Makers of buses and vehicle bodies trim drawn steel panels and cut holes in them, often in small runs where a trimming die never pays. They need a five-axis gantry laser cutter that works all round a large pressing in one clamping. One operator loads it from the front. It stands in the buyer's interlocked laser room, in fine metal dust.

The buyer supplies the 2 kW fibre source (QBH plug), chiller, drive cabinet, nitrogen at 20 bar, dry air at 1 bar and an extractor with a 150 mm hose. Fixtures bolt down with M10 screws.

The maker is a machine builder with fabrication, machining, casting, moulding, printing, finishing and electronics suppliers within reach.

| Need | Target or limit |
|---|---|
| Volume | 20 a year |
| Zone cut at any angle from straight down to level | at least 3,400 x 1,600 x 450 mm, starting at most 400 mm over the table |
| Cutting direction | tilt ±135°, endless turning about the vertical |
| Speed | 500 mm/s straight, 540°/s turning |
| Acceleration, laden | at least 2 m/s² |
| Load on the table | 500 kg |
| Panels off their nominal shape | ±8 mm, followed at 200 mm/s |
| Path accuracy at the nozzle | ±0.15 mm |
| Collision | head survives a knock |
| Floor space, all movements included | 11 x 6.5 m, 5 m high |
| Table height | at most 800 mm |
| Mass, unladen | at most 7,500 kg |
| Widest unit on the road | 3 m |
| Fume extraction | 1,200 m³/h |
| Emergency stops | two channels, within reach on both sides and at the controls |
| Supply | 400 V three-phase |
| Build cost, without the buyer's units | at most €190,000 |

---

**What the zone asks of the strokes**

1. **Strokes.** I take a nozzle tip 305 mm from the tilt axis and 205 mm aside of the turning axis. Pointing level, it stands √(305² + 205²) = 367 mm out. To allow this in every direction adds 735 mm to each horizontal stroke, and going from down to level adds 305 mm of height. Strokes of 4,500, 2,500 and 850 mm leave 3,765 x 1,765 x 545 mm.

2. **Moving masses (estimates).** Table 2,000 kg, so 2,500 kg laden; saddle with ram and head 330 kg; ram with head 160 kg.

**What moves: the panel or the bridge**

3. **Moving table, fixed bridge.** A travelling bridge would save floor length. But it carries about 2.1 t on two racks over 3 m apart, and drags the fibre through another 4.5 m chain. The table needs one rack in the middle and no cable, though the fume will ask for a hose (see the end). It takes 9.57 m of the 11 m allowed.

4. **Welded steel bed.** A mineral casting of 8.2 x 1.75 x 0.25 m weighs about 8.6 t, over the limit for the whole machine. Two 150 x 250 x 6 tubes with eight cross members do the job, and suit the cost aim. The bridge's wings unbolt from the bed, which cuts its road width from 4.01 to 2.69 m.

5. **Closed box beam.** The ram hangs about 710 mm in front of the beam's middle, so twist matters most. The box is 720 mm high and 685 mm deep, in 8 and 6 mm S355.
   - Sag: 3,240 N x 2,820³ / (48 x 210,000 x 1.47×10⁹) = 0.005 mm.
   - Twist: 1.15×10⁶ N mm x 1,410 / (80,000 x 2.16×10⁹) = 9.4 µrad, or 0.017 mm at the lowest tip. Both are before hand holes.
   - The same plates as an open section would be thousands of times softer in twist.

**Pushing 2.5 tonnes without play**

6. **Racks.** Linear motors would remove the gears, but cost more over 4.5 m. One 20:1 reducer size serves both axes.
   - Table: needs 2,500 x 2 = 5.0 kN, and about 1.6 kN more to spin up motor and reducer, for a quarter of a second. The servo gives 9.5 N m x 20 / 0.033 m x 0.94 = 5.4 kN, 12 kN peak. The reducer's 480 N m peak allows 14.5 kN.
   - Saddle: needs 0.66 kN, or about 2.1 kN with motor and reducer; has 2.8 kN.
   - At 500 mm/s the motors turn at 2,894 and 2,984 rev/min, inside their 3,000.
   - A ground shim sets 0.03 mm of backlash, and magnetic scales read table and saddle past it.

7. **Table stop.** At full speed the table holds 2,500 x 0.5² / 2 = 312 J, and motor and reducer about 100 J more. The buffer takes 450 J in 35 mm. Its force is then about 26 kN, and 26,000 x 155 / 26,700 = 151 MPa in the S355 post.

8. **Ram.** A 32 x 20 ball screw gives 7.2 N m x 2π / 0.020 m x 0.9 = 2.0 kN against 1.6 kN of weight. Starting upwards at 2 m/s², with motor and screw, takes about 2.4 kN for a moment; the drive's peak is 5 kN. The 16 N m brake holds 5 kN. The ram is cast aluminium: a steel one with half the wall would bring the lifted weight to about 1.8 kN, nearly the whole rating.

**Endless turning, with a fibre that must not twist**

9. **Light through the axes.** A fibre led into the head would wind up. So it ends in a collimator on the turning axis, and two 45° mirrors lead the light through hollow shafts to a nozzle line 205 mm aside. A slip ring with a rotary union passes power, signals and gas.

10. **Direct torque motors.** They have no gear play to magnify at the tip. Both axes run in crossed roller bearings and ramp at 2,000°/s² (35 rad/s²).
    - Turning: about 0.8 kg m² x 35 = 28 N m; 50 N m rated.
    - Tilt: even 8 kg hung 150 mm out would make only 12 N m, and its ramp 8 x 0.15² x 35 = 6 N m; 25 N m rated. The 22 N m brake holds the head.

11. **Following the sheet.** Moving the ram for every dent would shift 160 kg. A small screw moves only the lens, the nozzle and what holds them, under 2 kg, by ±10 mm at up to 250 mm/s. The nozzle senses the gap by capacitance.

12. **Crash joint.** Magnets pull the head onto three balls in vees with about 1,240 N. It tips over a line 22.5 mm from the middle, so it lets go near 28 N m, somewhat more or less by direction, as some magnets sit off the middle; its own weight makes under 7 N m. Two lanyards catch it.

13. **Gas.** 20 bar over a 35 mm seal circle pushes 1.9 kN on the cover glass. The drawer passes this to the lens tube, so the lens carries none.

**Leads, fume and covers**

14. Leads enter at one plate on the left column. Those of the table's drive run along the floor into the bed; those of saddle and ram rise inside column and beam and follow in two chains. Hoses pass the tilt joint in an open loop, in spatter-proof sleeves.

15. A hood of flat frames covers the table's rear travel. Its duct has 41 intakes of 24 mm, 18,500 mm² against 16,700 mm² in the outlet.

**Making twenty a year**

- Bed and table: sawn tube, welded and stress-relieved; guide and rack seats are milled afterwards, because welding moves them.
- Columns and beam: cut plate, the columns folded from 6 mm. The columns are milled as a pair, so that the beam sits level.
- Saddle and ram: sand-cast A356. Twenty a year carries a pattern but no die. It asks for 2° of draft on the saddle's raised features and stock on machined faces.
- Wrist and head: mostly 6061, turned or milled, anodised; the two hollow shafts are C45 steel. The crash hub and ring are magnetic stainless steel.
- Covers and panels: laser-cut sheet.
- Bought: rails, racks, screws, servos, reducers, bearings, optics, slip ring, seals, bellows, buffers, lubricators, controls.

**Putting it together and keeping it running**

1. Bolt the wings to the bed, set it on 22 feet and level it.
2. Fit rails, drive and buffers, then the table, its grid and covers.
3. Stand the columns, lift on the beam, square it, then ream and dowel.
4. Fit the beam's rails and rack, the saddle with its ram, then wrist and head.
5. Lay cables; fit covers, hood, doors and console.
6. Test the stops and the venting of the nitrogen line, centre the light, calibrate.

In service, the cover glass slides out in a drawer, the nozzle unscrews, and the wrist's plugs lie behind a hatch in the ram. Three lubricators feed the large guide blocks, the ram's screw and both pinions.

**Check against the brief**

| Target | Verdict |
|---|---|
| Volume | suited by the processes, as patterns are the only large tooling; hours per machine and suppliers' capacity still to be set against 20 a year |
| Zone | met: 3,765 x 1,765 x 545 mm, from 335 mm over the table |
| Direction | met: ±135°, endless |
| Speed | straight: met, at most 2,984 of 3,000 rev/min at 500 mm/s; turning: not shown, the rated speeds of torque motor, slip ring and rotary union have to be checked against 540°/s (90 rev/min) |
| Acceleration | met by calculation, within peak force: laden table 6.6 of 12 kN, saddle 2.1 of 7 kN, ram 2.4 of 5 kN |
| 500 kg load | met for the drive; for the buffer not shown: about 412 of 450 J, but on estimated masses and with the drive no longer pushing. Before release, weigh the table and prove that the drive cuts out in time, or fit a larger buffer; table sag to be tested |
| Following | met in stroke and speed: ±10 mm, 250 mm/s; gap control to be tested |
| Accuracy | to be tested |
| Collision | to be tested |
| Floor space | met: 9.57 x 5.69 m with the door swinging; chain loop about 4.3 m high, an estimate |
| Table height | met: 700 mm |
| M10 fixtures | met: 144 threads in the grid |
| Metal dust | bellows and sheet cover the guides of table and saddle; the racks, and the ram's rails where they leave the saddle, run bare; sealing and wear to be tested |
| Mass | met on an estimate of 6,500 kg |
| Road width | met: 2.69 m, still a wide load |
| Extraction | missed: duct sized for the flow, but too far from the cut to catch the fume (see the end); capture to be tested |
| Stops | four buttons, two channels; to be tested |
| Supply | open: the motors' windings must be matched to the buyer's cabinet on 400 V three-phase |
| Cost | not costed: quotes and working hours must be summed against €190,000 before release; served by welded frames, racks, bought guides and low tooling |

Trade-offs I accept:
- The front is open for loading, so the machine depends on the interlocked room.
- The hood's lamp arm limits work near the table's rear edge to 340 mm high.

**Fume left in the room, and a 20 bar hose among the sparks**

- The duct is about 4.5 m behind the cut, and its 0.33 m³/s draws air through the opening under the bridge, about 2.8 x 1.4 m, at less than 0.1 m/s, so fume stays for the operator to breathe. The intakes must move close to the cut, under the panel, where the gas blows the fume, so they ride on the table with a hose that follows its stroke. Their distance and flow, and the hose's way, have to be worked out and tested.
- The hose loop is exposed to spatter and knocks, and one of its hoses holds nitrogen at 20 bar. So each line of the loop wears a sleeve of silicone-coated glass fibre, 1 mm thick, from the cuff to its fitting. That stops sparks, but not every knock. The nitrogen valve in the cabinets is therefore fed through the stop loop, in which the room's door switch lies: as soon as the door opens, it loses its current, shuts and vents the line, for a clogged nozzle would hold the pressure. The drive cabinet is the buyer's, so the wiring plan asks for such a valve. The buyer's answer isn't in yet, so this stays open; the venting is tested before the first cut.

The model that follows doesn't have the intakes on the table and their hose yet, and they hold up its release.

design.py (build123d, millimetres) builds the pieces and their assembly, and ends with product, the parts list, where each made piece names the folder of its shop programs. Part 1 of 8:

FILE: design.py
"""Five-axis gantry fibre laser cutter: a fixed bridge over a moving table, a round ram and a cranked two-axis head."""

import functools
import math

from build123d import *
from build123d import SkipClean


# ---------------------------------------------------------------- standards
PITCH = {3: 0.5, 4: 0.7, 5: 0.8, 6: 1, 8: 1.25, 10: 1.5, 12: 1.75, 16: 2, 20: 2.5}  # ISO 261, coarse
CLEAR = {3: 3.4, 4: 4.5, 5: 5.5, 6: 6.6, 8: 9, 10: 11, 16: 17.5, 20: 22}  # ISO 273, medium
COUNTERBORE = {3: 6.5, 4: 8, 5: 10, 6: 11, 8: 15}
CAP_HEAD = {3: 5.5, 4: 7, 5: 8.5, 6: 10, 8: 13, 10: 16, 16: 24, 20: 30}  # ISO 4762
BUTTON_HEAD = {3: 5.7, 4: 7.6, 5: 9.5, 6: 10.5, 8: 14}  # ISO 7380
WASHER = {5: (5.3, 10, 1), 6: (6.4, 12, 1.6), 10: (10.5, 20, 2), 16: (17, 30, 3), 20: (21, 37, 3)}  # ISO 7089
LARGE_WASHER, RIVET_NUT = (6.4, 18, 1.6), {5: (7, 12), 6: (9, 14)}  # ISO 7093 M6; hole and length as set
SLIP, WIDE_SLIP, BOND = 0.03, 0.1, 0.06  # play of a pilot, of one over 150 across and of a bonded seat, off the shaft
VENT, CUTTER_R = 6.5, 10.5  # a hole in each closed hollow; inside corners for a 20 mm end mill
DOWEL_SLOT = (3, 0.02)  # a second dowel only clocks its piece, in a slot that is so much longer and wider
# Profile rails: rail width, height, hole pitch, screw, counterbore and its depth; block height, gap, width, length, hole pitch along and across, thread depth
RAILS = {35: (34, 29, 80, 8, 14, 12, 55, 7.5, 70, 112, 50, 50, 12), 25: (23, 22, 60, 6, 11, 9, 40, 5.5, 48, 84, 35, 35, 8), 12: (12, 8, 25, 3, 6, 4.5, 13, 3, 27, 45, 20, 20, 4)}
BLOCK_STEEL = 0.36  # the share of a block's length from its middle to where a plastic end cap begins

# ---------------------------------------------------------------- axes, as they stand
X_STROKE, Y_STROKE, Z_STROKE, W_STROKE, A_SWING = 4500, 2500, 850, 20, 135
TABLE_Y, RAM_X, RAM_Y, A_Z = -15, 940, -540, 1285
X_BACK, Z_DOWN = 1725, 250  # stroke that is left to the rear, and downward
SWITCH_TRIP, OVERRUN = 5, 20  # past each end of the X, Y and Z strokes: to the limit switch, and to the buffer
NOZZLE_X, TIP = -205, -305  # the nozzle line from the C axis, the tip from the A axis

# ---------------------------------------------------------------- bed
BED_Y, BED_L = TABLE_Y + X_BACK - X_STROKE / 2, 8200
GUIDE_X, X_SEAT = 800, 350
BED_TUBE, BED_CROSS, WING_TUBE, OUTRIGGER = (150, 250, 6), (100, 150, 4), (100, 150, 5), (80, 40, 4)  # width, height, wall
CROSS_PITCH, CROSS_COUNT, CROSS_TOP = 1330, 7, 250
BOX_PITCH, BOX_PLATE, BOX_RIB_T, BOX_RIBS_X = 500, (560, 8), 10, (-185, 55, 205)  # the torsion box under the X drive
PLUG_WAY, PLUG_WAY_X, LEAD_WAY, LEAD_WAY_AT = (200, 160), 445, 30, (-85, 65)  # through that box
WING_JOINT, WING_BOLTS = (650, 150, 20), [(x, y) for x in (-290, -120, 120, 290) for y in (-40, 40)]  # the wings come off for the road
PAD_L, PAD_W, PAD_T, SHOULDER = 1600, 60, 20, 4  # as milled, after welding and stress relief
BED_TOP = X_SEAT - PAD_T
BED_END = (164, 370, 8)
FOOT_PLATE, FOOT_OUT, FOOT_CLEAR, FOOT_D, FOOT_H = (230, 100, 20), 75, 30, 120, 150
OUTRIGGER_Y, OUTRIGGER_L, OUTRIGGER_TOP, OUTRIGGER_PAD = 1835, 470, 135, (100, 160, 20)
X_RAIL_L = 5 * PAD_L  # these rails and both racks are sold in shorter lengths that butt
X_BELLOWS, X_BELLOWS_TOP, X_PLEAT, X_FOLDS = (160, 115), 450, 25, 120

# ---------------------------------------------------------------- rack drives of X and Y
RATIO = 20
X_MODULE, X_TEETH, X_RACK = 3, 22, (4680, 29, 29)  # rack: length, width, height over the teeth
Y_MODULE, Y_TEETH, Y_RACK = 2, 32, (2808, 24, 24)
RACK_PITCH, BACKLASH = 156, 0.03
X_RACK_HOLE, Y_RACK_HOLE = (8, 11, 9), (6, 8, 7)  # screw, from the rack's back, depth of the counterbore
DRIVE_W, DRIVE_T, DRIVE_AXIS, DRIVE_OVER = 170, 20, 124, 70
DRIVE_BASE_L, DRIVE_BASE_T, GUSSET_T = 170, 15, 10
DRIVE_BOLTS, DRIVE_DOWELS, DRIVE_DOWEL = [(x, z) for x in (-45, 45) for z in (40, 120)], [(0, 15), (0, 135)], (12, 32)
REDUCER_D, REDUCER_L, REDUCER_PILOT, REDUCER_PCD, REDUCER_SHAFT = 130, 150, 90, 110, 32
PINION_AT, PINION_W, PINION_WASHER, SPLINE = 65, 28, (11, 42, 4), (1.25, 24)  # DIN 5480, 32 x 1.25 x 24
SERVO_SQUARE, SERVO_PILOT, SERVO_PCD, SERVO_FLANGE, SERVO_SHAFT = 130, 110, 145, 12, (22, 55)  # 130 mm servo flange
X_SERVO_L, Y_SERVO_L, Z_SERVO_L = 280, 215, 235
DRIVE_SEAT_T, SHIM_T = 12, 5  # the shim is ground until the pinion has its backlash
X_PINION_Z = CROSS_TOP + DRIVE_SEAT_T + SHIM_T + DRIVE_AXIS
X_RACK_BACK = X_PINION_Z + X_MODULE * X_TEETH / 2 + X_RACK[2] - X_MODULE
SCALE_TAPE, SCALE_GAP, X_SCALE_Z = (10, 2), 1, X_RACK_BACK + 5  # the control reads X and Y from these, past the gears' play
X_SCALE_BRACKET, X_SCALE_SCREWS, Y_SCALE_BRACKET, Y_SCALE_SCREWS = (80, 70, 6), [(-45, -28), (-45, 28)], (40, 4), (-12, 12)
OILER, OILER_X, OILER_SCREWS, OILER_PORT_Z, FELT = (16, 36), 56, (-11, 11), -40, (15, 20)
X_BUFFER, Y_BUFFER, BUFFER_STUD, BUFFER_GAP = (80, 80, 12), (50, 50, 10), 18, 0.5
X_POST, X_POST_X, X_BUFFER_Z, Y_POST = (100, 40, 200), BOX_RIBS_X[0], 155, (120, 20)
SWITCH_TAB, SWITCH_AT, SWITCH_GAP, LIMIT_SWITCH = (70, 40, 6), 50, 2, (12, 25, 46)  # switch: thread, behind and before its nut

# ---------------------------------------------------------------- lubricators on table, saddle and bed
LUBRICATOR, CARTRIDGE, LUBRICATOR_SCREWS, LUBRICATOR_GRIP = (100, 80, 70), (66, 80), [(-40, 40), (40, 40)], 10
OUTLET, OUTLET_PITCH, OUTLETS, OUTLET_Z = (7, 8), 9, 10, 12
TABLE_LUBRICATOR_Y, SADDLE_LUBRICATOR_AT, WING_LUBRICATOR_Z = -2030, (180, 3030), -65

# ---------------------------------------------------------------- table
TABLE_TOP, TABLE_L = 700, 4810
GRID_W, GRID_L, GRID_T, GRID_PLATES = 2140, 1125, 18, 4
SLOT_W, SLOT_DEEP, SLOT_PITCH_X, SLOT_PITCH_Y, SLOTS_X, SLOTS_Y = 18, 8, 120, 125, 18, 9
GRID_SCREWS_X, GRID_ROWS = (-900, -300, 300, 900), (-4 * SLOT_PITCH_Y, 0, 4 * SLOT_PITCH_Y)
CLAMP_ROWS = (-2 * SLOT_PITCH_Y, 2 * SLOT_PITCH_Y)  # M10 for fixtures, where these slots cross the others
GRID_SEAT, TABLE_CROSS, TABLE_TUBE = (40, 12), (60, 80, 3), (80, 120, 5)
TABLE_CROSS_L = 2590
TABLE_TUBE_L = X_STROKE + X_POST[1] + 2 * (OVERRUN + X_BUFFER[1] + BUFFER_GAP)
DECK_Z = TABLE_TOP - GRID_T - GRID_SEAT[1]
TABLE_UNDER = DECK_Z - TABLE_CROSS[1] - TABLE_TUBE[1]
PLATES_Y = [(k - (GRID_PLATES - 1) / 2) * GRID_L for k in range(GRID_PLATES)]
TABLE_CROSS_Y = [y + row for y in PLATES_Y for row in GRID_ROWS]
X_BLOCKS_Y = (-1400, -430, 430, 1400)
SHOE, TABLE_PAD_T, SHOE_BOLTS, SHOE_SINK = (150, 120, 50), 15, (120, 70), 25
X_RACK_PAD, X_RACK_PAD_L = (20, 45), X_RACK[0] // 3
STRIKER_X, STRIKER_H, STRIKER_T = (-230, -135, 15), 230, 25
DOG, DOG_Z = (60, (TABLE_TUBE_L - X_STROKE) / 2 - SWITCH_TRIP, 10), TABLE_UNDER + 12
BORDER, BORDER_X = (90, 15), 1250
SKIRT_T, SKIRT_IN, SKIRT_H = 2, 1075, 270
END_W, END_TOP, END_T, END_LEDGE = 2630, 660, 3, 170
END_STEPS = [(0, 260), (648, 260), (648, 360), (710, 360), (710, 456), (905, 456), (905, 375), (970, 375), (970, 423), (1072, 423), (1072, 376), (END_W / 2, 376)]
END_BRACKETS_X, END_BRACKET, END_SCREWS = (-1225, -735, -245, 245, 735, 1225), (80, 170, 10), [(x, y) for x in (-25, 25) for y in (45, 105)]
GRILLE_T, GRILLE_SLOT, GRILLE_PITCH = 3, (210, 8), 320

# ---------------------------------------------------------------- bridge
COLUMN_X, COLUMN_W, COLUMN_D, COLUMN_T, COLUMN_R, ROOT_GAP = 1640, 460, 510, 6, 8, 0.5
WING_PAD_T, BASE_T, HEAD_T, BEAM_PAD_T = 25, 20, 25, 25
BASE_W, HEAD_IN, HEAD_OUT, CABLE_WAY = 590, 535, 295, 300
BEAM_Z, BEAM_H, BEAM_L, BEAM_T, BEAM_FACE_T, TRAY_Y = 2205, 720, 4420, 6, 8, -309
COLUMN_Z = CROSS_TOP + WING_PAD_T + BASE_T
COLUMN_TOP = BEAM_Z - BEAM_PAD_T - HEAD_T
BOLT_X, BOLTS_Y = 262, (-210, -70, 70, 210)
BASE_BOLTS = [(x, y) for x in (-BOLT_X, BOLT_X) for y in BOLTS_Y]
HEAD_BOLTS = [(BOLT_X, y) for y in BOLTS_Y] + [(x, y) for x in (-479, -275) for y in (-228, 228)]
HEAD_DOWELS, HEAD_DOWEL = [(BOLT_X, 0), (-377, 228)], (16, 40)
COLUMN_RIBS_Z = (950, 1700)
KNEE, KNEE_NOSE, KNEE_W, KNEE_T, KNEE_LID = (298, 366), 30, 400, 8, (280, 240)
LID_T, LID_EDGE = 2, 9
COLUMN_LID, COLUMN_LID_Z = (380, 130), 2085
STOP_PLATE, STOP_Z, STOP_GLAND, STOP_HOLE = (146, 136), 1488, (-32, -32), 22.3  # IEC 60947-5-1 panel hole
INLET, INLET_Y, INLET_Z, INLET_T = (270, 210), 116, 460, 3
POWER_PORTS, ENCODER_PORTS, W_PORT = [(46 * k, -62) for k in range(-2, 3)], [(38 * k - 95, -22) for k in range(5)], (95, -22)
CONTROL_PORTS, HOSE_PORTS, FIBRE_PORT = [(34 * k - 98, 18) for k in range(5)], [(34 * k - 98, 60) for k in range(4)], (80, 50)
POWER_SOCKET, W_SOCKET, ENCODER_SOCKET, CONTROL_SOCKET = (25, 32, 23), (20, 25, 17), (16, 20, 12), (20, 24, 16)  # thread, flange, the plug's thread: no plug fits another kind
GLAND, HOSE_FITTING = (16, 20, 22, 9, 9), (10, 14, 18, 6.2, 7)  # thread, flats, length, bore, length of thread
FIBRE_GLAND = (50, 55, 22, 7.2, 12)  # it opens in halves, and its hole passes the fibre's QBH plug
GLAND_NUTS, BUSH = {16: (20, 4), 20: (24, 4), 25: (30, 4), 50: (55, 6)}, (18, 23, 12)  # flats, height; hole, rim, bore
BEAM_RIBS_X, BEAM_RIB_HOLE, BEAM_CABLE_HOLE = (-1870, -1410, -700, 150, 700, 1410, 1870), 380, 120
BEAM_LID, BEAM_LIDS_X = (400, 300), (-COLUMN_X, -1050, -275)  # hand holes along the fibre's way
LUG, LUG_HOLE, LUG_Y = (100, 110, 20), 40, 175
WELD_SLOT, WELD_SLOT_PITCH = (BEAM_T + 2 * ROOT_GAP, 100), 224  # on both sides of each lug, the top is welded through these to its diaphragm and ground flush
Y_SEAT, Y_RAILS_Z, Y_RAIL_L = -195, (2320, 2820), 2 * PAD_L
BEAM_FACE, BEAM_TOP = Y_SEAT + PAD_T, BEAM_Z + BEAM_H
Y_RACK_PAD, Y_RACK_PAD_L = (40, 15), Y_RACK[0] // 2
Y_BELLOWS_Y, Y_BELLOWS_Z, Y_BELLOWS_LEG, Y_PLEAT, Y_FOLDS = -340, (2200, 2985), 180, 30, 86  # top
Y_BELLOWS_LIP, HANGER, HANGER_Y = 50, (8, Y_BELLOWS_Z[1] - Y_PLEAT - BEAM_TOP), -196  # each pleat's frame hooks over this bar
Y_POST_L, Y_POST_Z, Y_BUFFER_Y, Y_LEAD_AT = 125, 2570, -265, (1560, 2470)
CHAIN_Y, CHAIN_D, TROUGH, TROUGH_X = 60, 60, (1500, 110, 45, 2), 900

# ---------------------------------------------------------------- saddle and Z drive, from the ram's axis
RAM_D, RAM_WALL, RAM_BACK, RAM_BACK_W, RAM_BACK_T, RAM_L = 280, 12, 130, 236, 20, 1500
RAM_FLANGE, RAM_MOUTH, RAM_CAP_T = 30, 216, 3
RAM_HATCH, RAM_HATCH_Z, NUT_GREASE_WAY = (150, 300, 20), 350, 9  # behind the lower cover: the way to the wrist's plugs and the collimator's screws
RAM_CAP_SCREWS = [(x, 120) for x in (-60, 60)] + [(0, -134)]
Z_RAIL_X, Z_BLOCKS_Z, Y_BLOCK_X = 100, (2335, 2840), 195
SADDLE_W, SADDLE_Z, SADDLE_T, SPOT, DRAFT = 520, (2215, 3440), 20, 1.5, 2
SADDLE_BACK = Y_SEAT - RAILS[35][6] - RAM_Y
TOWER, TOWER_H, TOWER_SINK, RIB_T, RIB_H = (60, 80), SADDLE_BACK - RAM_BACK - RAILS[25][6], 67, 20, 90
SCREW_Y, SEAT_H = 205, 25
SCREW_D, SCREW_LEAD, SCREW_Z, JOURNAL, JOURNAL_L, DRIVE_END = 32, 20, (2242, 3285), 25, 65, (20, 30)
NUT_D, NUT_L, NUT_FLANGE, NUT_PCD, NUT_Z = 50, 101, (80, 62, 12), 65, 2538  # DIN 69051 flange
NUT_HOLES = (0, 45, 135, 180, 225, 315)
NUT_BRACKET, NUT_FOOT, NUT_BOLTS = (84, 35, 70), (148, 14), [(x, z) for x in (-61, 61) for z in (15, 55)]
SCREW_BEARING, RACE_D, CIRCLIP = (25, 52, 15), 33.6, (23.9, 30, 1.2)  # 7205 and 6205; DIN 471
BLOCK_W, BLOCK_OVER, FIXED_T, FLOAT_T, MOTOR_PLATE_T = 110, 42, 38, 25, 20
HOUSING_BOLTS_X, MOTOR_PLATE_BOLTS_X, FLOAT_PLAY = (-39, -13, 13, 39), (-38, 38), 1
CAP_D, CAP_T, CAP_PCD, CAP_GAP, CAP_SINK, CAP_SPIGOT, BEARING_SHOULDER = 82, 10, 68, 0.2, 4, 2, 45
WAVE_SPRING = (43, 51, 0.5, 2)  # bore, outside, strip, fitted height
SPACER_L, LOCKNUT, COUPLING, COUPLING_Z = 17, (38, 14), (55, 66), 3356
Z_BUFFER, GREASE_WAY, GREASE_WAY_AT = (34, 48, 15), 20, (160, 2570)
Z_SWITCH_GAP = 1  # these switches look at aluminium, which they sense only from close by
Z_SWITCH, Z_SWITCH_X = (12, SADDLE_T, SADDLE_BACK - SADDLE_T - SCREW_Y - NUT_BRACKET[1] - Z_SWITCH_GAP), 28
Z_SWITCHES_Z = [NUT_Z + NUT_FLANGE[2] - Z_DOWN + z for z in (-SWITCH_TRIP, NUT_BRACKET[2] + Z_STROKE + SWITCH_TRIP)]
SEATS_Z = (SCREW_Z[0] - FLOAT_T / 2, SCREW_Z[1] + FIXED_T / 2, SADDLE_Z[1] - MOTOR_PLATE_T / 2)
Y_PINION_Z = BEAM_TOP + Y_RACK_PAD[1] + 1 + PINION_W / 2
Y_PINION_Y = RAM_Y + SADDLE_BACK + SHIM_T + DRIVE_AXIS
Y_RACK_BACK = Y_PINION_Y + Y_MODULE * Y_TEETH / 2 + Y_RACK[2] - Y_MODULE
CHAIN_ARM_X, CHAIN_ARM_Z, CHAIN_ARM_W, CHAIN_ARM_T, CHAIN_ARM_SCREWS = 150, 3355, 86, 8, [(x, z) for x in (40, 80) for z in (-28, 28)]
Z_CHAIN_AT, Z_CHAIN_TOP, Z_HOLDER_SCREWS = (-195, 360), 3940, [(x, z) for x in (-25, 25) for z in (-70, -40)]
GUARD_T, GUARD_FRONT, GUARD_IN, GUARD_LOW, GUARD_SCREWS_Z = 2, 70, 143, 2160, (2260, 2700, 3050, 3390)
GUARD_LID, GUARD_LID_AT, GUARD_LID_ROWS = (100, 360), (200, 2675), 4
COVER_T, COVER_STANDOFF, COVER_WRAP, COVER_SEAM = 1.5, 13, 240, 2267
COVER_R, COVER_POST = RAM_D / 2 + COVER_STANDOFF + 0.05, (5, 8, COVER_STANDOFF, 8)  # standoff: thread, flats, length, stud
LOWER_COVER_SCREWS = [(a, 1545) for a in (-80, -12, 12, 80)] + [(a, 2235) for a in (-80, 80)]  # degrees from the front, height
UPPER_COVER_SCREWS = [(a, z) for z in (2300, 3130) for a in (-80, 80)]

# ---------------------------------------------------------------- C unit, heights from the A axis
NECK_D, NECK_RIM_D, NECK_Z, NECK_ROOM, LIGHT_BORE = 205, 222, (93, 160, 188), (124, 170), 60
NECK_PCD, NECK_BOLTS, NECK_DOWELS, NECK_DOWEL, NECK_SINK = 170, (60, 120, 240, 300), (90, 270), (6, 12), 27
NECK_RECESS = (16, 6)
C_BEARING, C_BEARING_Z = (90, 210, 25, 112, 187), 215  # bore, outside, width, inner and outer bolt circle
C_BOLT_ANGLES, C_RING_SINK, M5_SINK = range(15, 360, 30), 8.5, 5.5
C_SEAL, C_PLATE_D, C_PLATE_T, PILOT_L = (130, 160, 12), 295, 23, 6
COLLAR_D, COLLAR_T, COLLAR_SCREWS = 330, 20, (60, 180, 300)
C_HOUSING_L, C_LID_T, LID_SPIGOT, TIE_PCD, TIE_SINK = 150, 12, 4, 255, 9
TIE_ANGLES, C_SCREW_ANGLES, RAM_DOWELS = (55, 70, 110, 125, 235, 250, 290, 305), (0, 90, 180, 270), (45, 225)
RAM_DOWEL = (8, 24)
C_MOTOR, C_MOTOR_Z = (230, 170, 140, 60, 14), 262  # outside, air gap, bore, stack, end windings
C_SHAFT_TOP, C_SHAFT_ROOM, C_FLOOR, C_ENCODER = 347, 126, 12, (165, 8)
C_LID_Z = C_BEARING_Z + C_HOUSING_L
RAM_Z = A_Z + C_LID_Z + C_LID_T
LIGHT_TUBE, LIGHT_FLANGE, LIGHT_PCD, LIGHT_SPIGOT = (66, 5), (96, 8), 80, 4
POST_PCD, POST_L, OPTICS_PLATE, OPTICS_FLATS, C_LEAD_AT = 170, 180, (200, 12), 152, (92, 0)
OPTICS_Z, OPTICS_POST = C_LID_Z + C_LID_T + POST_L, (8, 13, POST_L, 14)
SLIP_RING, COLLIMATOR_PCD, BEAM_BORE = (140, 90, 140, 120), 58, 30
SLIP_MOUNT, SLIP_LUG, SLIP_LUG_Z, LEAD_R = (5, 15, 10, 8), (98, 60), (-100, -70), 88  # mount: thread, across, high, stud; all leads pass the ram's mouth
SLIP_RING_TOP = OPTICS_Z - SLIP_MOUNT[2]
TILT_SEAT, TILT_GAP, TILT_PCD, JACK_ANGLES, PULL_ANGLES, PULL_HOLE = (150, 12), 4, 134, (10, 130, 250), (22, 142, 262), 7
JACK, COLLIMATOR_PILOT, FOCUS_MOTOR = (6, 0.5, 20), (40, 4), (50, 30, 40, 100)  # thread, pitch, length
COLLIMATOR_Z = OPTICS_Z + OPTICS_PLATE[1] + TILT_GAP + TILT_SEAT[1]
BEAM_GUARD, GUARD_SEAT = (35, 2, 465), 20  # tube, wall, length
READ_HEAD, READ_SCREWS, READ_SINK, C_READ_AT = (16, 32, 13), (-11, 11), 4, (0, -78)
GUIDE_TUBE, GUIDE_Z, GUIDE_RISE, GUIDE_RUN, GUIDE_R, GUIDE_START = (22, 1.5), 108, 25, (45, 135), 45, -80
GUIDE_CUFF, HOSE_LOOP = (36, 14), [(-386, 192), (-500, 95)]  # the loop's crest and its far side

# ---------------------------------------------------------------- swing housing and A unit, distances from the C axis
SWING_HALF, SWING_END, SWING_FACE, SWING_BEVEL, MIRROR_BEVEL = 93, 70, 128, 60, 73
A_FLOOR, A_PLATE_T = 30, 12
A_PLATE_SCREWS = [(y * s, z) for s in (-1, 1) for y, z in ((75, 75), (84, -28), (28, -84))]
A_MOTOR, A_MOTOR_AT = (160, 120, 100, 50, 8), 53
A_BEARING, A_SEAL, A_ENCODER = (55, 120, 15, 65, 105), (80, 92, 6), (116, 6)
A_SHAFT_END, A_SHAFT_FLOOR, BRAKE, BRAKE_PCD, ARMATURE = 44, 8, (80, 45), 56, (80, 4.7)
BRAKE_SPRING, BRAKE_HUB = (50, 76, 0.5), (84, 3)
A_READ_AT, BRAKE_GAP, BRAKE_SINK = 54, 0.3, 17
A_BUFFER, A_BUFFER_PCD, A_OVERRUN = (22, 17, 6, 10), 144, 2  # across, high, thread, stud; they stand in the gap behind the head, and meet so many degrees past the swing
POCKET, POCKET_AT, POCKET_R = (74, 82, 50), (19, 27), 8.5
SIDE_LID_X, SIDE_LID_Z, SIDE_SCREWS = (-118, 69), (-24, 84), [(x, z) for x in (-110, 62) for z in (-17, 76)]
POCKET_FEED, MOTOR_FEED = (10, 52, 14), (58, 25, 12)  # cable ways
BOARD, BOARD_HOLES, BOARD_LIFT = (64, 72, 1.6), [(x, y) for x in (-26, 26) for y in (-30, 30)], 8
BOARD_POST = (3, 5.5, BOARD_LIFT, 6)
MIRROR, CELL, CELL_SEAT, MIRROR_BORE, ADJUST_PCD = (40, 6), (44, 4, 12), (14, 24), 46, 28
MIRROR_FACE = (SWING_END + SWING_HALF - MIRROR_BEVEL) / math.sqrt(2)
MOUNT_FLANGE, MOUNT_PCD, MOUNT_ROOM = (68, 4), 58, 38
CRASH_D, CRASH_SPLIT, CRASH_GAP, MAGNET = 104, 150, 0.3, (52, 34, 5)
DISC_MAGNET, DISC_PCD, DISC_ANGLES = (12, MAGNET[2]), 84, (200, 250, 290, 340)  # on the nozzle's side, where the head's weight lies; poled and bonded like the ring magnet
BALL_D, BALL_PCD, BALL_ANGLES, BALL_Z, VEE_SEAT = 8, 90, (30, 150, 270), CRASH_SPLIT - 2, (10, 6)
HUB_FLANGE_Z = (SWING_FACE + A_PLATE_T + 1, CRASH_SPLIT - CRASH_GAP)
MAGNET_Z = CRASH_SPLIT - 0.1 - MAGNET[2]  # it is bonded in against a 0.1 foil, so that only the balls bear
HUB_SINK, CRASH_SWITCH, SENSOR_PCD, SENSOR_ANGLES = 7.7, (5, 19.5, 6), 66, (315, 225)
LANYARD, LANYARD_T, LANYARD_ANGLES, LANYARD_Z = (2.5, 8.6, 7.5), 3, (90, 270), (145.4, 155)  # rope, eye, radius of its loop

# ---------------------------------------------------------------- cutting head
HEAD_X, HEAD_HALF, HEAD_LID_T, HEAD_BACK_T = (-318, -160), 55, 3, 8
HEAD_OUTLINE = [(HEAD_X[1], -130), (HEAD_X[1], 40), (NOZZLE_X, 40), (-228, 58), (HEAD_X[0], 58), (HEAD_X[0], -130)]
# A wall parts the mirror's purged room from that of the W drive
PARTITION, PARTITION_T, HEAD_ROOM_R, PARTITION_WAY, BEAM_SLEEVE = (-243, -44), 5, 8.5, 6.2, (32, 1.5, 58)
HEAD_ROOM = [(-170, -122), (-170, PARTITION[1] - PARTITION_T), (PARTITION[0] - PARTITION_T, PARTITION[1] - PARTITION_T), (PARTITION[0] - PARTITION_T, 51), (-310, 51), (-310, -122)]
MIRROR_ROOM = [(-170, PARTITION[1]), (-170, 33), (-208, 33), (-231, 51), (PARTITION[0], 51), PARTITION]
HEAD_LID_SCREWS, MIRROR_LID_SCREWS, LID_SEAM = [(-313, -125), (-166, -125), (-166, -60), (-313, 54), (-253, 54.5)], [(-165, -38), (-190, 36.5), (-238, 54.5)], 0.6
HEAD_SCREWS = HEAD_LID_SCREWS + MIRROR_LID_SCREWS
HEAD_PORTS = [(-22, 14), (0, 2), (36, 14)]  # y, z of the glands for the crash switches, the W servo and the purge air
HEAD_WALL = HEAD_HALF - HEAD_BACK_T
BRACKET_W, BRACKET_FRONT, BRACKET_SCREWS = 40, -22, (-12, 12)
W_AT, W_MOTOR, W_MOTOR_Z, W_MOUNT_T, W_PILOT, W_PCD = (-282, 5), (40, 72), -24, 10, 30, 46
W_SCREW, W_LEAD, W_NUT, W_NUT_PCD, W_MOUNT_SCREWS = (8, 96), 5, (16, 15, 30, 5), 23, (-14, 14)
W_RAILS_X, W_RAIL_L, W_RAIL_Z, W_BLOCK_Z = (-293, -263), 75, -73, -72
W_BUFFER = (30, 6, 11.5)  # one on top of the carriage and one under it
CARRIAGE_X, CARRIAGE_Z, CARRIAGE_T, CARRIAGE_FRONT = (-308, -249.5, -174), (-100, -86, -56), 7, -32
STEM_D, STEM_GRIP, BARREL_D, BARREL_Z, BARREL_SPIGOT, BARREL_PCD = 50, 44, 78, (-143, -160, -196), (58, 3), 67
HOLDER_SCREWS, SEAL_FLAT, THUMB_FLAT = (30, 150, 210, 330), (2, 20), (1, 16)  # flats: depth, height
LENS, LENS_Z, GLASS = (38, 6), -155, (37, 7)  # f 155: the focus lies 1.7 past the tip, and the collimator shifts it by 10 each way
LENS_CELL, LENS_LEDGE, LENS_ROOM, LENS_CLIP = (32, 45, 8.5), 3, 47, (40.7, 49.5, 1.75)  # DIN 472
DRAWER, DRAWER_END, DRAWER_LEDGE, DRAWER_PLAY, GLASS_SEAL = (48, 12), 28.5, 2, 0.1, (31.5, 37.5, 3.5)  # the seal is squeezed to 3, and is 0.3 tight in the drawer
LENS_RING, INSULATOR_RING, SQUEEZED = (34, 2), (15, 1.5), 0.8  # O-rings
GAP_SENSOR, SENSE_Z, SENSE_WAY = (5, 14, 24, 2, 6), -224, (11.5, 2.5)  # the gap's preamplifier, and its way down to the insulator: radius, drill
HOLDER_D, HOLDER_Z, HOLDER_THREAD, HOLDER_BORE, GAS_Z = 55, (-235, -250), (30, 1.5), 15, -186
NOZZLE_BORES = [(9, 24), (5, 8), (3.5, 2.5), (1.5, 0)]  # drill, and where it ends over the tip
INSULATOR, CLAMP_NUT, NOZZLE_THREAD = (27, 6, 21, 16), (36, -238, -260), (14, 1)
INSULATOR_PILOT = 5

# ---------------------------------------------------------------- hood, doors, console
HOOD_TUBE, HOOD_X, HOOD_BAY, HOOD_H, HOOD_RAIL_Z, SKIN_T = (50, 50, 2), 1830, 1280, 2250, 1060, 1.2
HOOD_L, HOOD_BACK_BAY = 3 * HOOD_BAY, 2 * HOOD_X / 3
HOOD_POSTS_Y, HOOD_BACK_POSTS = (25, HOOD_BAY, 2 * HOOD_BAY, HOOD_L - 25), [460 * k for k in range(-3, 4)]
PANEL_GAP, PANEL_SCREW, PANEL_ROW, TAPPING_PILOT = 2, 150, 12.5, 3.8
HOOD_BOLTS_Z, HOOD_END_T, HOOD_END_SCREWS = (1300, 1950), 6, (-11, 11)  # sides, back and bows travel flat and are screwed together
LINTEL_Z, VALANCE_W, VALANCE_SCREWS = 2105, 2200, (-1060, -540, 0, 540, 1060)
DUCT, DUCT_L, DUCT_Z, DUCT_OFF, DUCT_STAYS_X, DUCT_OUTLET, DUCT_INTAKES = (280, 1.5), 2650, 1305, 220, (-1150, 1150), (150, 2), [64 * k for k in range(-20, 21)]  # the intakes are as wide as the outlet together: 1,200 m3/h
LAMP_X, LAMP_D, LAMP_Z, LAMP_OFF, LAMP_ARM, LAMP_PLATE, LAMP_SCREWS = -290, 220, 1330, 500, (40, 40, 2), (110, 40, 4), (-40, 40)
DOOR_TUBE, DOOR_Z, DOOR_H, DOOR_W, LEAF_W, DOOR_SKIN, DOOR_GAP = (30, 30, 3), 590, 1315, 980, 300, 1.5, 4
HINGES_Z, HINGE, HINGE_SCREWS, LEAF_FOLD = (200, 1115), (80, 38, 4, 10), [(22, -25), (22, 25)], 168  # length, leaf, thickness, height of the pin
HINGE_PIN, SCREEN_X, SCREEN_BOLTS, WINDOW_Z = 8, 1842, (120, 650, 1270), (525, 1200)
CONSOLE, CONSOLE_AT, CONSOLE_T, CONSOLE_R, CONSOLE_CAP = (550, 160, 730), (2480, 60, 1160), 3, 20, 8
PANEL_W, OPERATOR, MACHINE = 483, (365, 478), (155, 165)  # 19 inch panels: height, middle over the console's foot
HANDLE, HANDLE_Z, HANDLE_R = (16, 460, 60), 400, 32
ARM_TUBE, ARM_R, ARM_X, ARM_TOP, ARM_FLANGE, SWIVEL = (80, 4), 160, 1980, 3250, (170, 15, 135), (120, 110, 100)
SWIVEL_SCREWS, SWIVEL_SCREW_Z, SWIVEL_STOP_Z, CONSOLE_SWING = (60, 180, 300), 90, 30, 90
ARM_SEAT, SWIVEL_PINS, SWIVEL_PIN_Z = 85, (120, 240), 48  # the console hangs on two screws through the arm's wall
PENDANT_AT, PENDANT_D, PENDANT_LEAN, COIL, HOOK_SCREWS = (1640, 1735), 330, -14, (152, 188), (-40, 40)
WORK_Z, WORK_X, WORK_Y = 810, (-675, 1068), (-1900, -80)

UP, DOWN, RIGHT, LEFT, FRONT, BACK = (0, 0, 1), (0, 0, -1), (1, 0, 0), (-1, 0, 0), (0, -1, 0), (0, 1, 0)
SIDES = (-1, 1)
ON_FLOOR = (Align.CENTER, Align.CENTER, Align.MIN)
HANGING = (Align.CENTER, Align.CENTER, Align.MAX)


# ================================================================ features that the pieces share
def place(origin, z=UP, x=None):
    return Location(Plane(origin, x_dir=x, z_dir=z))


def row(pitch, count):
    return [(k - (count - 1) / 2) * pitch for k in range(count)]


def around(pcd, angles, z=0):
    """Points on a bolt circle: at the angles given, or so many evenly from 0."""
    angles = [360 * k / angles for k in range(angles)] if isinstance(angles, int) else angles
    return [(pcd / 2 * math.cos(math.radians(a)), pcd / 2 * math.sin(math.radians(a)), z) for a in angles]


def corners(w, h, z=0):
    return [(sx * w / 2, sy * h / 2, z) for sx in SIDES for sy in SIDES]


def on(points, z):
    return [(p[0], p[1], z) for p in points]


DIAGONALS = (45, 135, 225, 315)


def drill(points, face, d, depth):
    """Holes from points on a face that looks the way `face`."""
    with Locations(*[place(p, face) for p in points]):
        Cylinder(d / 2, depth, align=HANGING, mode=Mode.SUBTRACT)


def tap(points, face, d, depth, pitch=None):
    """Blind threads, with the core hole two and a half pitches deeper."""
    pitch = pitch or PITCH[d]
    drill(points, face, d, depth)
    drill(points, face, round(d - pitch + 0.01, 1), depth + 2.5 * pitch)


def counterbore(points, face, d, sink, depth):
    drill(points, face, CLEAR[d], depth)
    drill(points, face, COUNTERBORE[d], sink)


def dowel_seats(points, face, d, depth):
    """A hole for the first dowel, and for the second a slot that points at it."""
    first, second = map(Vector, points)
    drill([first], face, d, depth)
    with BuildSketch(place(second, face, second - first)) as slot:
        SlotOverall(d + DOWEL_SLOT[0], d + DOWEL_SLOT[1])
    extrude(slot.sketch, amount=-depth, mode=Mode.SUBTRACT)


def block(x, y, z, mode=Mode.ADD):
    with Locations((min(x), min(y), min(z))):
        Box(abs(x[1] - x[0]), abs(y[1] - y[0]), abs(z[1] - z[0]), align=Align.MIN, mode=mode)


def disc(d, z0, z1, mode=Mode.ADD):
    with Locations((0, 0, min(z0, z1))):
        Cylinder(d / 2, abs(z1 - z0), align=ON_FLOOR, mode=mode)


def polygon(points, radius=0):
    with BuildSketch() as outline:
        Polygon(*points, align=None)
        if radius:
            fillet(outline.vertices(), radius)
    return outline.sketch


def rectangle(w, h, radius=0):
    return polygon([(-w / 2, -h / 2), (w / 2, -h / 2), (w / 2, h / 2), (-w / 2, h / 2)], radius)


def plate(w, h, t, radius=0):
    """A plate about the origin, from z = 0 up."""
    extrude(rectangle(w, h, radius), amount=t, dir=UP)


def opening(w, h, radius, middle, face, depth, along=None):
    extrude(place(middle, face, along) * rectangle(w, h, radius), amount=depth, dir=-Vector(face), mode=Mode.SUBTRACT)


def hollow_section(size, length):
    """EN 10219 hollow section along x, about the origin."""
    w, h, wall = size
    with BuildSketch(Plane.YZ) as section:
        RectangleRounded(w, h, 2 * wall)
        RectangleRounded(w - 2 * wall, h - 2 * wall, wall, mode=Mode.SUBTRACT)
    extrude(section.sketch, amount=length / 2, both=True)


def folded(points, t, radius, length):
    """Sheet folded along z. The points are the corners of its outer face, going anticlockwise."""
    with BuildSketch() as section:
        with BuildLine():
            FilletPolyline(*points, radius=radius + t)
            offset(amount=t, side=Side.LEFT)
        make_face()
    extrude(section.sketch, amount=length, dir=UP)


def turned(outside, inside=(), edge=0.5):
    """A piece of revolution about z from its steps (diameter, from, to), with the edges of its shoulders and mouths broken."""
    skin = [(d / 2, z) for d, z0, z1 in outside for z in (z0, z1)]
    core = [(d / 2, z) for d, z0, z1 in inside for z in (z0, z1)] or [(0, outside[0][1]), (0, outside[-1][2])]
    ring, points = skin + core[::-1], []
    for before, here, after in zip(ring[-1:] + ring, ring, ring[1:] + ring[:1]):
        a, b = Vector(here) - Vector(before), Vector(after) - Vector(here)
        if edge and here[0] and a.cross(b).Z > 0 and min(a.length, b.length) >= 3 * edge:
            points += [Vector(here) - a.normalized() * edge, Vector(here) + b.normalized() * edge]
        else:
            points.append(Vector(here))
    revolve(Plane.XZ * polygon([(p.X, p.Y) for p in points]), Axis.Z)


def lid_screws(size):
    return corners(size[0] - 2 * LID_EDGE, size[1] - 2 * LID_EDGE)


def lid_opening(size):
    return size[0] - 4 * LID_EDGE, size[1] - 4 * LID_EDGE, 10


def guide_seat(length, wide, t, edge):
    """A bar whose seat lies on z = t, with a shoulder at y = -edge for its rail or rack."""
    plate(length, wide, t)
    block((-length / 2, length / 2), (-wide / 2, -edge), (t, t + SHOULDER))


# ================================================================ standard parts
@functools.cache
def make_cap_screw(d, length):
    with BuildPart() as screw:
        disc(CAP_HEAD[d], 0, d)
        disc(d, -length, 0)
        with BuildSketch(Plane.XY.offset(d)):
            RegularPolygon(0.4 * d, 6, major_radius=False)
        extrude(amount=-0.55 * d, mode=Mode.SUBTRACT)
    return screw.part


@functools.cache
def make_button_screw(d, length, head=None, high=None):
    r, high = (head or BUTTON_HEAD[d]) / 2, high or 0.55 * d
    with BuildPart() as screw:
        revolve(Plane.XZ * polygon([(0, -length), (d / 2, -length), (d / 2, 0), (r, 0), (r, 0.15 * high), (0.85 * r, 0.55 * high), (0.45 * r, high), (0, high)]), Axis.Z)
        with BuildSketch(Plane.XY.offset(high)):
            RegularPolygon(0.3 * d, 6, major_radius=False)
        extrude(amount=-0.6 * high, mode=Mode.SUBTRACT)
    return screw.part


def make_panel_screw():
    return make_button_screw(4.8, 13, 9.1, 3.9)


def make_set_screw(d, length):
    with BuildPart() as screw:
        disc(d, -length, 0)
        chamfer(screw.edges().sort_by(Axis.Z)[0], 0.12 * d)
        with BuildSketch():
            RegularPolygon(0.25 * d, 6, major_radius=False)
        extrude(amount=-0.6 * d, mode=Mode.SUBTRACT)
    return screw.part


def make_nut(d, flats, high):
    with BuildPart() as nut:
        with BuildSketch():
            RegularPolygon(flats / 2, 6, major_radius=False)
            Circle(d / 2, mode=Mode.SUBTRACT)
        extrude(amount=high)
    return nut.part


def make_dowel(d, length):
    with BuildPart() as pin:
        turned([(d, 0, length)], edge=0.1 * d)
    return pin.part


def make_rivet_nut(d):
    """Flush with z = 0."""
    hole, long = RIVET_NUT[d]
    with BuildPart() as nut:
        turned([(hole, -long, 0)], [(d, -long, 0)], edge=0)
    return nut.part


def make_ring(bore, outside, high):
    with BuildPart() as ring:
        turned([(outside, 0, high)], [(bore, 0, high)], edge=0)
    return ring.part


def make_standoff(d, flats, length, stud):
    with BuildPart() as post:
        with BuildSketch():
            RegularPolygon(flats / 2, 6, major_radius=False)
        extrude(amount=length)
        disc(d, -stud, 0)
        drill([(0, 0, length)], UP, d, min(2.5 * d, length - 2))
    return post.part


def make_ball():
    with BuildPart() as ball:
        Sphere(BALL_D / 2)
    return ball.part


def make_disc_magnet():
    with BuildPart() as magnet:
        disc(DISC_MAGNET[0], 0, DISC_MAGNET[1])
    return magnet.part


def make_o_ring(bore, cord):
    with BuildPart() as ring:
        Torus((bore + cord) / 2, cord / 2)
    return ring.part


def make_lip_seal(size):
    shaft, outside, width = size
    with BuildPart() as seal:
        s, o = shaft / 2, outside / 2
        revolve(Plane.XZ * polygon([(o, 0), (o, width), (o - 1.5, width), (o - 1.5, 1.5), (s + 2.5, 1.5), (s + 1.5, width - 1), (s, width - 1), (s, width - 2), (s + 1, 0)]), Axis.Z)
    return seal.part


def make_foot():
    with BuildPart() as foot:
        revolve(Plane.XZ * polygon([(0, 0), (FOOT_D / 2, 0), (FOOT_D / 2, 12), (25, 28), (10, 28), (10, FOOT_H), (0, FOOT_H)]), Axis.Z)
        with BuildSketch(Plane.XY.offset(28)):
            RegularPolygon(15, 6, major_radius=False)
        extrude(amount=14)
    return foot.part


def rail_holes(size, length):
    return row(RAILS[size][2], round(length / RAILS[size][2]))


def block_holes(size, z=0):
    return corners(*RAILS[size][10:12], z)


def rail_section(size, play=0):
    w, h = RAILS[size][0] / 2 + play, RAILS[size][1]
    half = [(w, -play), (w, 0.45 * h), (w - 0.14 * h, 0.58 * h), (w - 0.14 * h, 0.68 * h), (w, 0.8 * h), (w, h + play)]
    return Plane.YZ * polygon(half + [(-y, z) for y, z in half[::-1]])


def make_rail(size, length):
    _, high, _, screw, sink_d, sink = RAILS[size][:6]
    with BuildPart() as rail:
        extrude(rail_section(size), amount=length / 2, both=True)
        mouths = [(x, 0, high) for x in rail_holes(size, length)]
        drill(mouths, UP, CLEAR[screw], high)
        drill(mouths, UP, sink_d, sink)
    return rail.part


def make_block(size):
    screw, (high, gap, wide, long, _, _, deep) = RAILS[size][3], RAILS[size][6:]
    with BuildPart() as carriage:
        block((-BLOCK_STEEL * long, BLOCK_STEEL * long), (-wide / 2, wide / 2), (gap, high))
        block((-long / 2, long / 2), (-0.48 * wide, 0.48 * wide), (gap, 0.95 * high))  # end caps
        extrude(rail_section(size, 0.1), amount=long / 2, both=True, mode=Mode.SUBTRACT)
        drill(block_holes(size, high), UP, screw, deep)
    return carriage.part


def rack_holes(length):
    return row(RACK_PITCH, length // RACK_PITCH)


def make_rack(rack, hole, module, gap_at):
    """Back on y = 0, teeth toward +y, a tooth gap at x = gap_at; it is screwed on through its side."""
    (length, wide, high), (screw, hole_at, sink) = rack, hole
    step, flank, line = math.pi * module, math.tan(math.radians(20)), high - module
    root, tip = step / 4 - 1.25 * module * flank, step / 4 + module * flank
    gaps = [x for k in range(-500, 500) if abs(x := gap_at + k * step) < length / 2 - tip - 1]
    teeth = [p for x in gaps[::-1] for p in ((x + tip, high), (x + root, line - 1.25 * module), (x - root, line - 1.25 * module), (x - tip, high))]
    with BuildPart() as bar, SkipClean():
        extrude(polygon([(-length / 2, 0), (length / 2, 0), (length / 2, high), *teeth, (-length / 2, high)]), amount=wide, dir=UP)
        counterbore([(x, hole_at, wide) for x in rack_holes(length)], UP, screw, sink, wide)
    return bar.part


def spline(tip, root, play=0):
    """The reducer's spline, between these diameters; its flanks are drawn straight"""
    module, teeth = SPLINE
    half = lambda d: 0.93 * module + play - (d - module * teeth) / 2 * math.tan(math.radians(30))
    tooth = [Vector(d / 2, side * half(d)) for d, side in ((root, -1), (tip, -1), (tip, 1), (root, 1))]
    return polygon([tuple(p.rotate(Axis.Z, 360 * k / teeth))[:2] for k in range(teeth) for p in tooth])


def make_pinion(module, teeth, wide):
    """Involute, 20 degrees, with a tooth toward +y."""
    pitch, pressure = module * teeth / 2, math.radians(20)
    base, root = pitch * math.cos(pressure), pitch - 1.25 * module
    involute = lambda r: math.tan(a := math.acos(min(base / r, 1))) - a
    half = lambda r: (math.pi * module / 2 - BACKLASH) / (2 * pitch) + involute(pitch) - involute(r)
    radii = [root] + [base + (pitch + module - base) * k / 4 for k in range(5)]
    flank = [(r, -half(r)) for r in radii] + [(r, half(r)) for r in radii[::-1]]
    with BuildPart() as pinion, SkipClean():
        extrude(polygon([(-r * math.sin(t := a + 2 * math.pi * k / teeth), r * math.cos(t)) for k in range(teeth) for r, a in flank]), amount=wide / 2, both=True)
        extrude(spline(REDUCER_SHAFT, REDUCER_SHAFT - 2 * SPLINE[0], 0.005), amount=wide, both=True, mode=Mode.SUBTRACT)
    return pinion.part


def make_reducer_housing():
    """Its flange lies on z = 0, the motor's at z = REDUCER_L."""
    with BuildPart() as housing:
        turned([(REDUCER_PILOT - SLIP, -10, 0), (REDUCER_D, 0, 95), (110, 95, REDUCER_L - 22)], edge=1)
        extrude(Pos(0, 0, REDUCER_L - 22) * rectangle(SERVO_SQUARE, SERVO_SQUARE, 10), amount=22, dir=UP)
        disc(45.2, -10, 20, Mode.SUBTRACT)
        disc(96, 20, 80, Mode.SUBTRACT)
        disc(48, 80, REDUCER_L, Mode.SUBTRACT)
        disc(SERVO_PILOT, REDUCER_L - 6, REDUCER_L, Mode.SUBTRACT)
        drill(around(REDUCER_PCD, DIAGONALS), DOWN, 8, 18)
        drill(around(SERVO_PCD, DIAGONALS, REDUCER_L), UP, 8, 22)
    return housing.part


def make_reducer_output():
    end, shoulder = -PINION_AT - PINION_W / 2 + 0.5, -PINION_AT + PINION_W / 2
    with BuildPart() as shaft:
        turned([(45, shoulder, 20.2), (95.6, 20.2, 60)])
        extrude(Pos(0, 0, end) * spline(REDUCER_SHAFT - 0.2 * SPLINE[0], REDUCER_SHAFT - 2.2 * SPLINE[0]), amount=shoulder - end, dir=UP)
        drill([(0, 0, end)], DOWN, 10, 24)
    return shaft.part


def make_reducer_input():
    with BuildPart() as hub:
        turned([(70, 60.3, 79.8), (47.6, 79.8, REDUCER_L - 10)], edge=0)
        disc(SERVO_SHAFT[0], REDUCER_L - SERVO_SHAFT[1] - 2, REDUCER_L, Mode.SUBTRACT)
    return hub.part


def make_scale_tape(length):
    with BuildPart() as tape:
        plate(length, *SCALE_TAPE)
    return tape.part


OILER_END = -PINION_AT - PINION_W / 2
OILER_HOLES = [(OILER_X, y, OILER_END) for y in OILER_SCREWS]


def make_oiler():
    """It stands on the drive plate, beside the pinion."""
    with BuildPart() as holder:
        block((OILER_X - OILER[0] / 2, OILER_X + OILER[0] / 2), (-OILER[1] / 2, OILER[1] / 2), (OILER_END, -DRIVE_T))
        drill(OILER_HOLES, DOWN, CLEAR[5], -OILER_END - DRIVE_T)
    return holder.part


def make_oiler_felt():
    back = OILER_X - OILER[0] / 2
    with BuildPart() as felt:
        block((back - FELT[0], back), (-FELT[1] / 2, FELT[1] / 2), (OILER_END, OILER_END + PINION_W))
    return felt.part


def make_lubricator():
    """Its back lies on z = 0, its outlets look along -y."""
    wide, high, deep = LUBRICATOR
    with BuildPart() as pump:
        block((-wide / 2, wide / 2), (0, high), (0, deep))
        with Locations(place((0, high, deep / 2), BACK)):
            Cylinder(CARTRIDGE[0] / 2, CARTRIDGE[1], align=ON_FLOOR)
        with Locations(*[place((x, 0, OUTLET_Z), FRONT) for x in row(OUTLET_PITCH, OUTLETS)]):
            Cylinder(OUTLET[0] / 2, OUTLET[1], align=ON_FLOOR)
        counterbore(on(LUBRICATOR_SCREWS, deep), UP, 5, deep - LUBRICATOR_GRIP, deep)
    return pump.part


SERVO_PLUGS = (75, 25)  # power and encoder sockets, from the motor's rear end


def make_servo(length):
    """The flange lies on z = 0, the shaft points to -z, the sockets to +x."""
    half = SERVO_SQUARE / 2
    with BuildPart() as case:
        plate(SERVO_SQUARE, SERVO_SQUARE, SERVO_FLANGE, 10)
        with BuildSketch(Plane.XY.offset(SERVO_FLANGE)) as stator:
            Rectangle(SERVO_SQUARE - 2, SERVO_SQUARE - 2)
            chamfer(stator.vertices(), 39)
        extrude(amount=length - SERVO_FLANGE - 45)
        disc(112, length - 45, length)  # encoder cap
        disc(SERVO_PILOT - SLIP, -5, 0)
        with Locations(*[place((half - 15, 0, length - z), RIGHT) for z in SERVO_PLUGS]):
            Cylinder(13, 45, align=ON_FLOOR)
        disc(SERVO_SHAFT[0] + 0.2, -5, 20, Mode.SUBTRACT)
        disc(71, 20, 115, Mode.SUBTRACT)
        drill(around(SERVO_PCD, DIAGONALS, SERVO_FLANGE), UP, CLEAR[8], SERVO_FLANGE)
    return case.part


def make_servo_rotor():
    with BuildPart() as rotor:
        turned([(SERVO_SHAFT[0], -SERVO_SHAFT[1], 20.2), (70, 20.2, 114.8)])
    return rotor.part


def make_buffer(d, high, stud):
    with BuildPart() as buffer:
        turned([(stud, -BUFFER_STUD, 0), (d, 0, high)], edge=0)
        fillet(buffer.edges().sort_by(Axis.Z)[-1], 6)
    return buffer.part


def make_switch(d, behind, ahead):
    """A threaded inductive switch; its nut bears on z = 0 and it looks along +z."""
    with BuildPart() as switch:
        disc(d, -behind, ahead)
        with BuildSketch():
            RegularPolygon(0.7 * d, 6, major_radius=False)
        extrude(amount=d / 3)
    return switch.part


def pleated(path, depth, length, folds):
    """Bellows along z. path(inset) is its section at that depth under the ridges; a stiff frame closes each end."""
    band = lambda a, b, z: Wire.make_polygon([(x, y, z) for x, y in path(a) + path(b)[::-1]])
    step = (length - 6) / (2 * folds)
    sections = [band(0, depth, 0), band(0, depth, 2)]
    sections += [band((depth - 3) * (1 - k % 2), (depth - 3) * (1 - k % 2) + 3, 3 + k * step) for k in range(2 * folds + 1)]
    sections += [band(0, depth, length - 2), band(0, depth, length)]
    add(Solid.make_loft(sections, ruled=True))

def make_x_bellows(length):
    w, h = X_BELLOWS[0] / 2, X_BELLOWS[1]
    with BuildPart() as bellows, SkipClean():
        pleated(lambda d: [(w - d, -h), (w - d, -d), (d - w, -d), (d - w, -h)], X_PLEAT, length, X_FOLDS)
    return bellows.part


def make_y_bellows(length):
    h = Y_BELLOWS_Z[1] - Y_BELLOWS_Z[0]
    with BuildPart() as bellows, SkipClean():
        pleated(lambda d: [(Y_BELLOWS_LEG - d, -Y_BELLOWS_LIP), (Y_BELLOWS_LEG - d, -d), (d, -d), (d, -h)], Y_PLEAT, length, Y_FOLDS)
    return bellows.part


def make_fitting(thread, flats, length, bore, stud):
    """A push-in fitting or cable gland; its hexagon bears on z = 0."""
    with BuildPart() as fitting:
        with BuildSketch():
            RegularPolygon(flats / 2, 6, major_radius=False)
        extrude(amount=0.4 * length)
        disc(flats - 1, 0, length)
        disc(thread, -stud, 0)
        disc(bore, -stud, length, Mode.SUBTRACT)
    return fitting.part


def make_socket(thread, flange, plug):
    """A panel socket with a keyed insert."""
    with BuildPart() as socket:
        turned([(thread, -22, 0), (flange, 0, 4), (plug, 4, 24)])
        disc(plug - 4, 8, 24, Mode.SUBTRACT)
        block((-1, 1), (plug / 2 - 3.5, plug / 2 - 1.5), (8, 24))
    return socket.part


def make_stop_body():
    with BuildPart() as body:
        turned([(22, -13, 0), (29.5, 0, 11)])
        block((-7.5, 7.5), (-7.5, 7.5), (-47, -13))  # contact blocks
        disc(18.3, 5, 11, Mode.SUBTRACT)
    return body.part


def make_stop_head():
    with BuildPart() as head:
        disc(40, 20, 39)
        fillet(head.edges().sort_by(Axis.Z)[-1], 9)
        disc(18.1, 10, 20)
    return head.part


def hinge_leaf(knuckles):
    """The pin lies along y, HINGE[3] over the door's face; the leaf reaches toward +x."""
    long, wide, t, high = HINGE
    block((8, wide), (-long / 2, long / 2), (0, t))
    for y0, y1 in knuckles:
        block((3, 9), (y0, y1), (0, high))
        with Locations(place((0, y0, high), BACK)):
            Cylinder(7, y1 - y0, align=ON_FLOOR)
    drill([(0, long / 2, high)], BACK, HINGE_PIN + 0.08, long)
    drill(on(HINGE_SCREWS, t), UP, CLEAR[5], t)


def make_hinge_frame_leaf():
    with BuildPart() as leaf:
        hinge_leaf([(-HINGE[0] / 2, -15.1), (15.1, HINGE[0] / 2)])
    return leaf.part


def make_hinge_door_leaf():
    with BuildPart() as leaf:
        hinge_leaf([(-15, 15)])
    return leaf.part


def make_hinge_pin():
    with BuildPart() as pin:
        turned([(HINGE_PIN, -HINGE[0], 0), (12, 0, 3)])
    return pin.part


# ================================================================ bed
def make_bed_beam():
    with BuildPart() as beam:
        hollow_section(BED_TUBE, BED_L / 2)  # two lengths a side, for the saw takes 6 m
    return beam.part


def make_bed_cross():
    with BuildPart() as cross:
        hollow_section(BED_CROSS, 2 * GUIDE_X - BED_TUBE[0])
        drill([(0, 0, -BED_CROSS[1] / 2)], DOWN, VENT, BED_CROSS[2])
    return cross.part


X_SCALE_X = -X_RACK[1] / 2 - X_RACK_PAD[0] - SCALE_TAPE[1] - SCALE_GAP - READ_HEAD[2]


def make_box_plate():
    """One above and one under two cross members close the box that takes the table's thrust."""
    t = BOX_PLATE[1]
    with BuildPart() as deck:
        plate(2 * GUIDE_X - BED_TUBE[0], *BOX_PLATE)
        opening(*PLUG_WAY, 30, (PLUG_WAY_X, 0, t), UP, t)
        drill([(*LEAD_WAY_AT, t)], UP, LEAD_WAY, t)
        drill([(X_SCALE_X + x, y, t) for x, y in X_SCALE_SCREWS], UP, 8, t)
    return deck.part


def make_box_rib():
    with BuildPart() as rib:
        with BuildSketch() as outline:
            Rectangle(BOX_PITCH - BED_CROSS[0], BED_CROSS[1])
            chamfer(outline.vertices(), 12)
        extrude(amount=BOX_RIB_T / 2, both=True)
    return rib.part


WING_ROOT = GUIDE_X + BED_TUBE[0] / 2 + 2 * WING_JOINT[2]
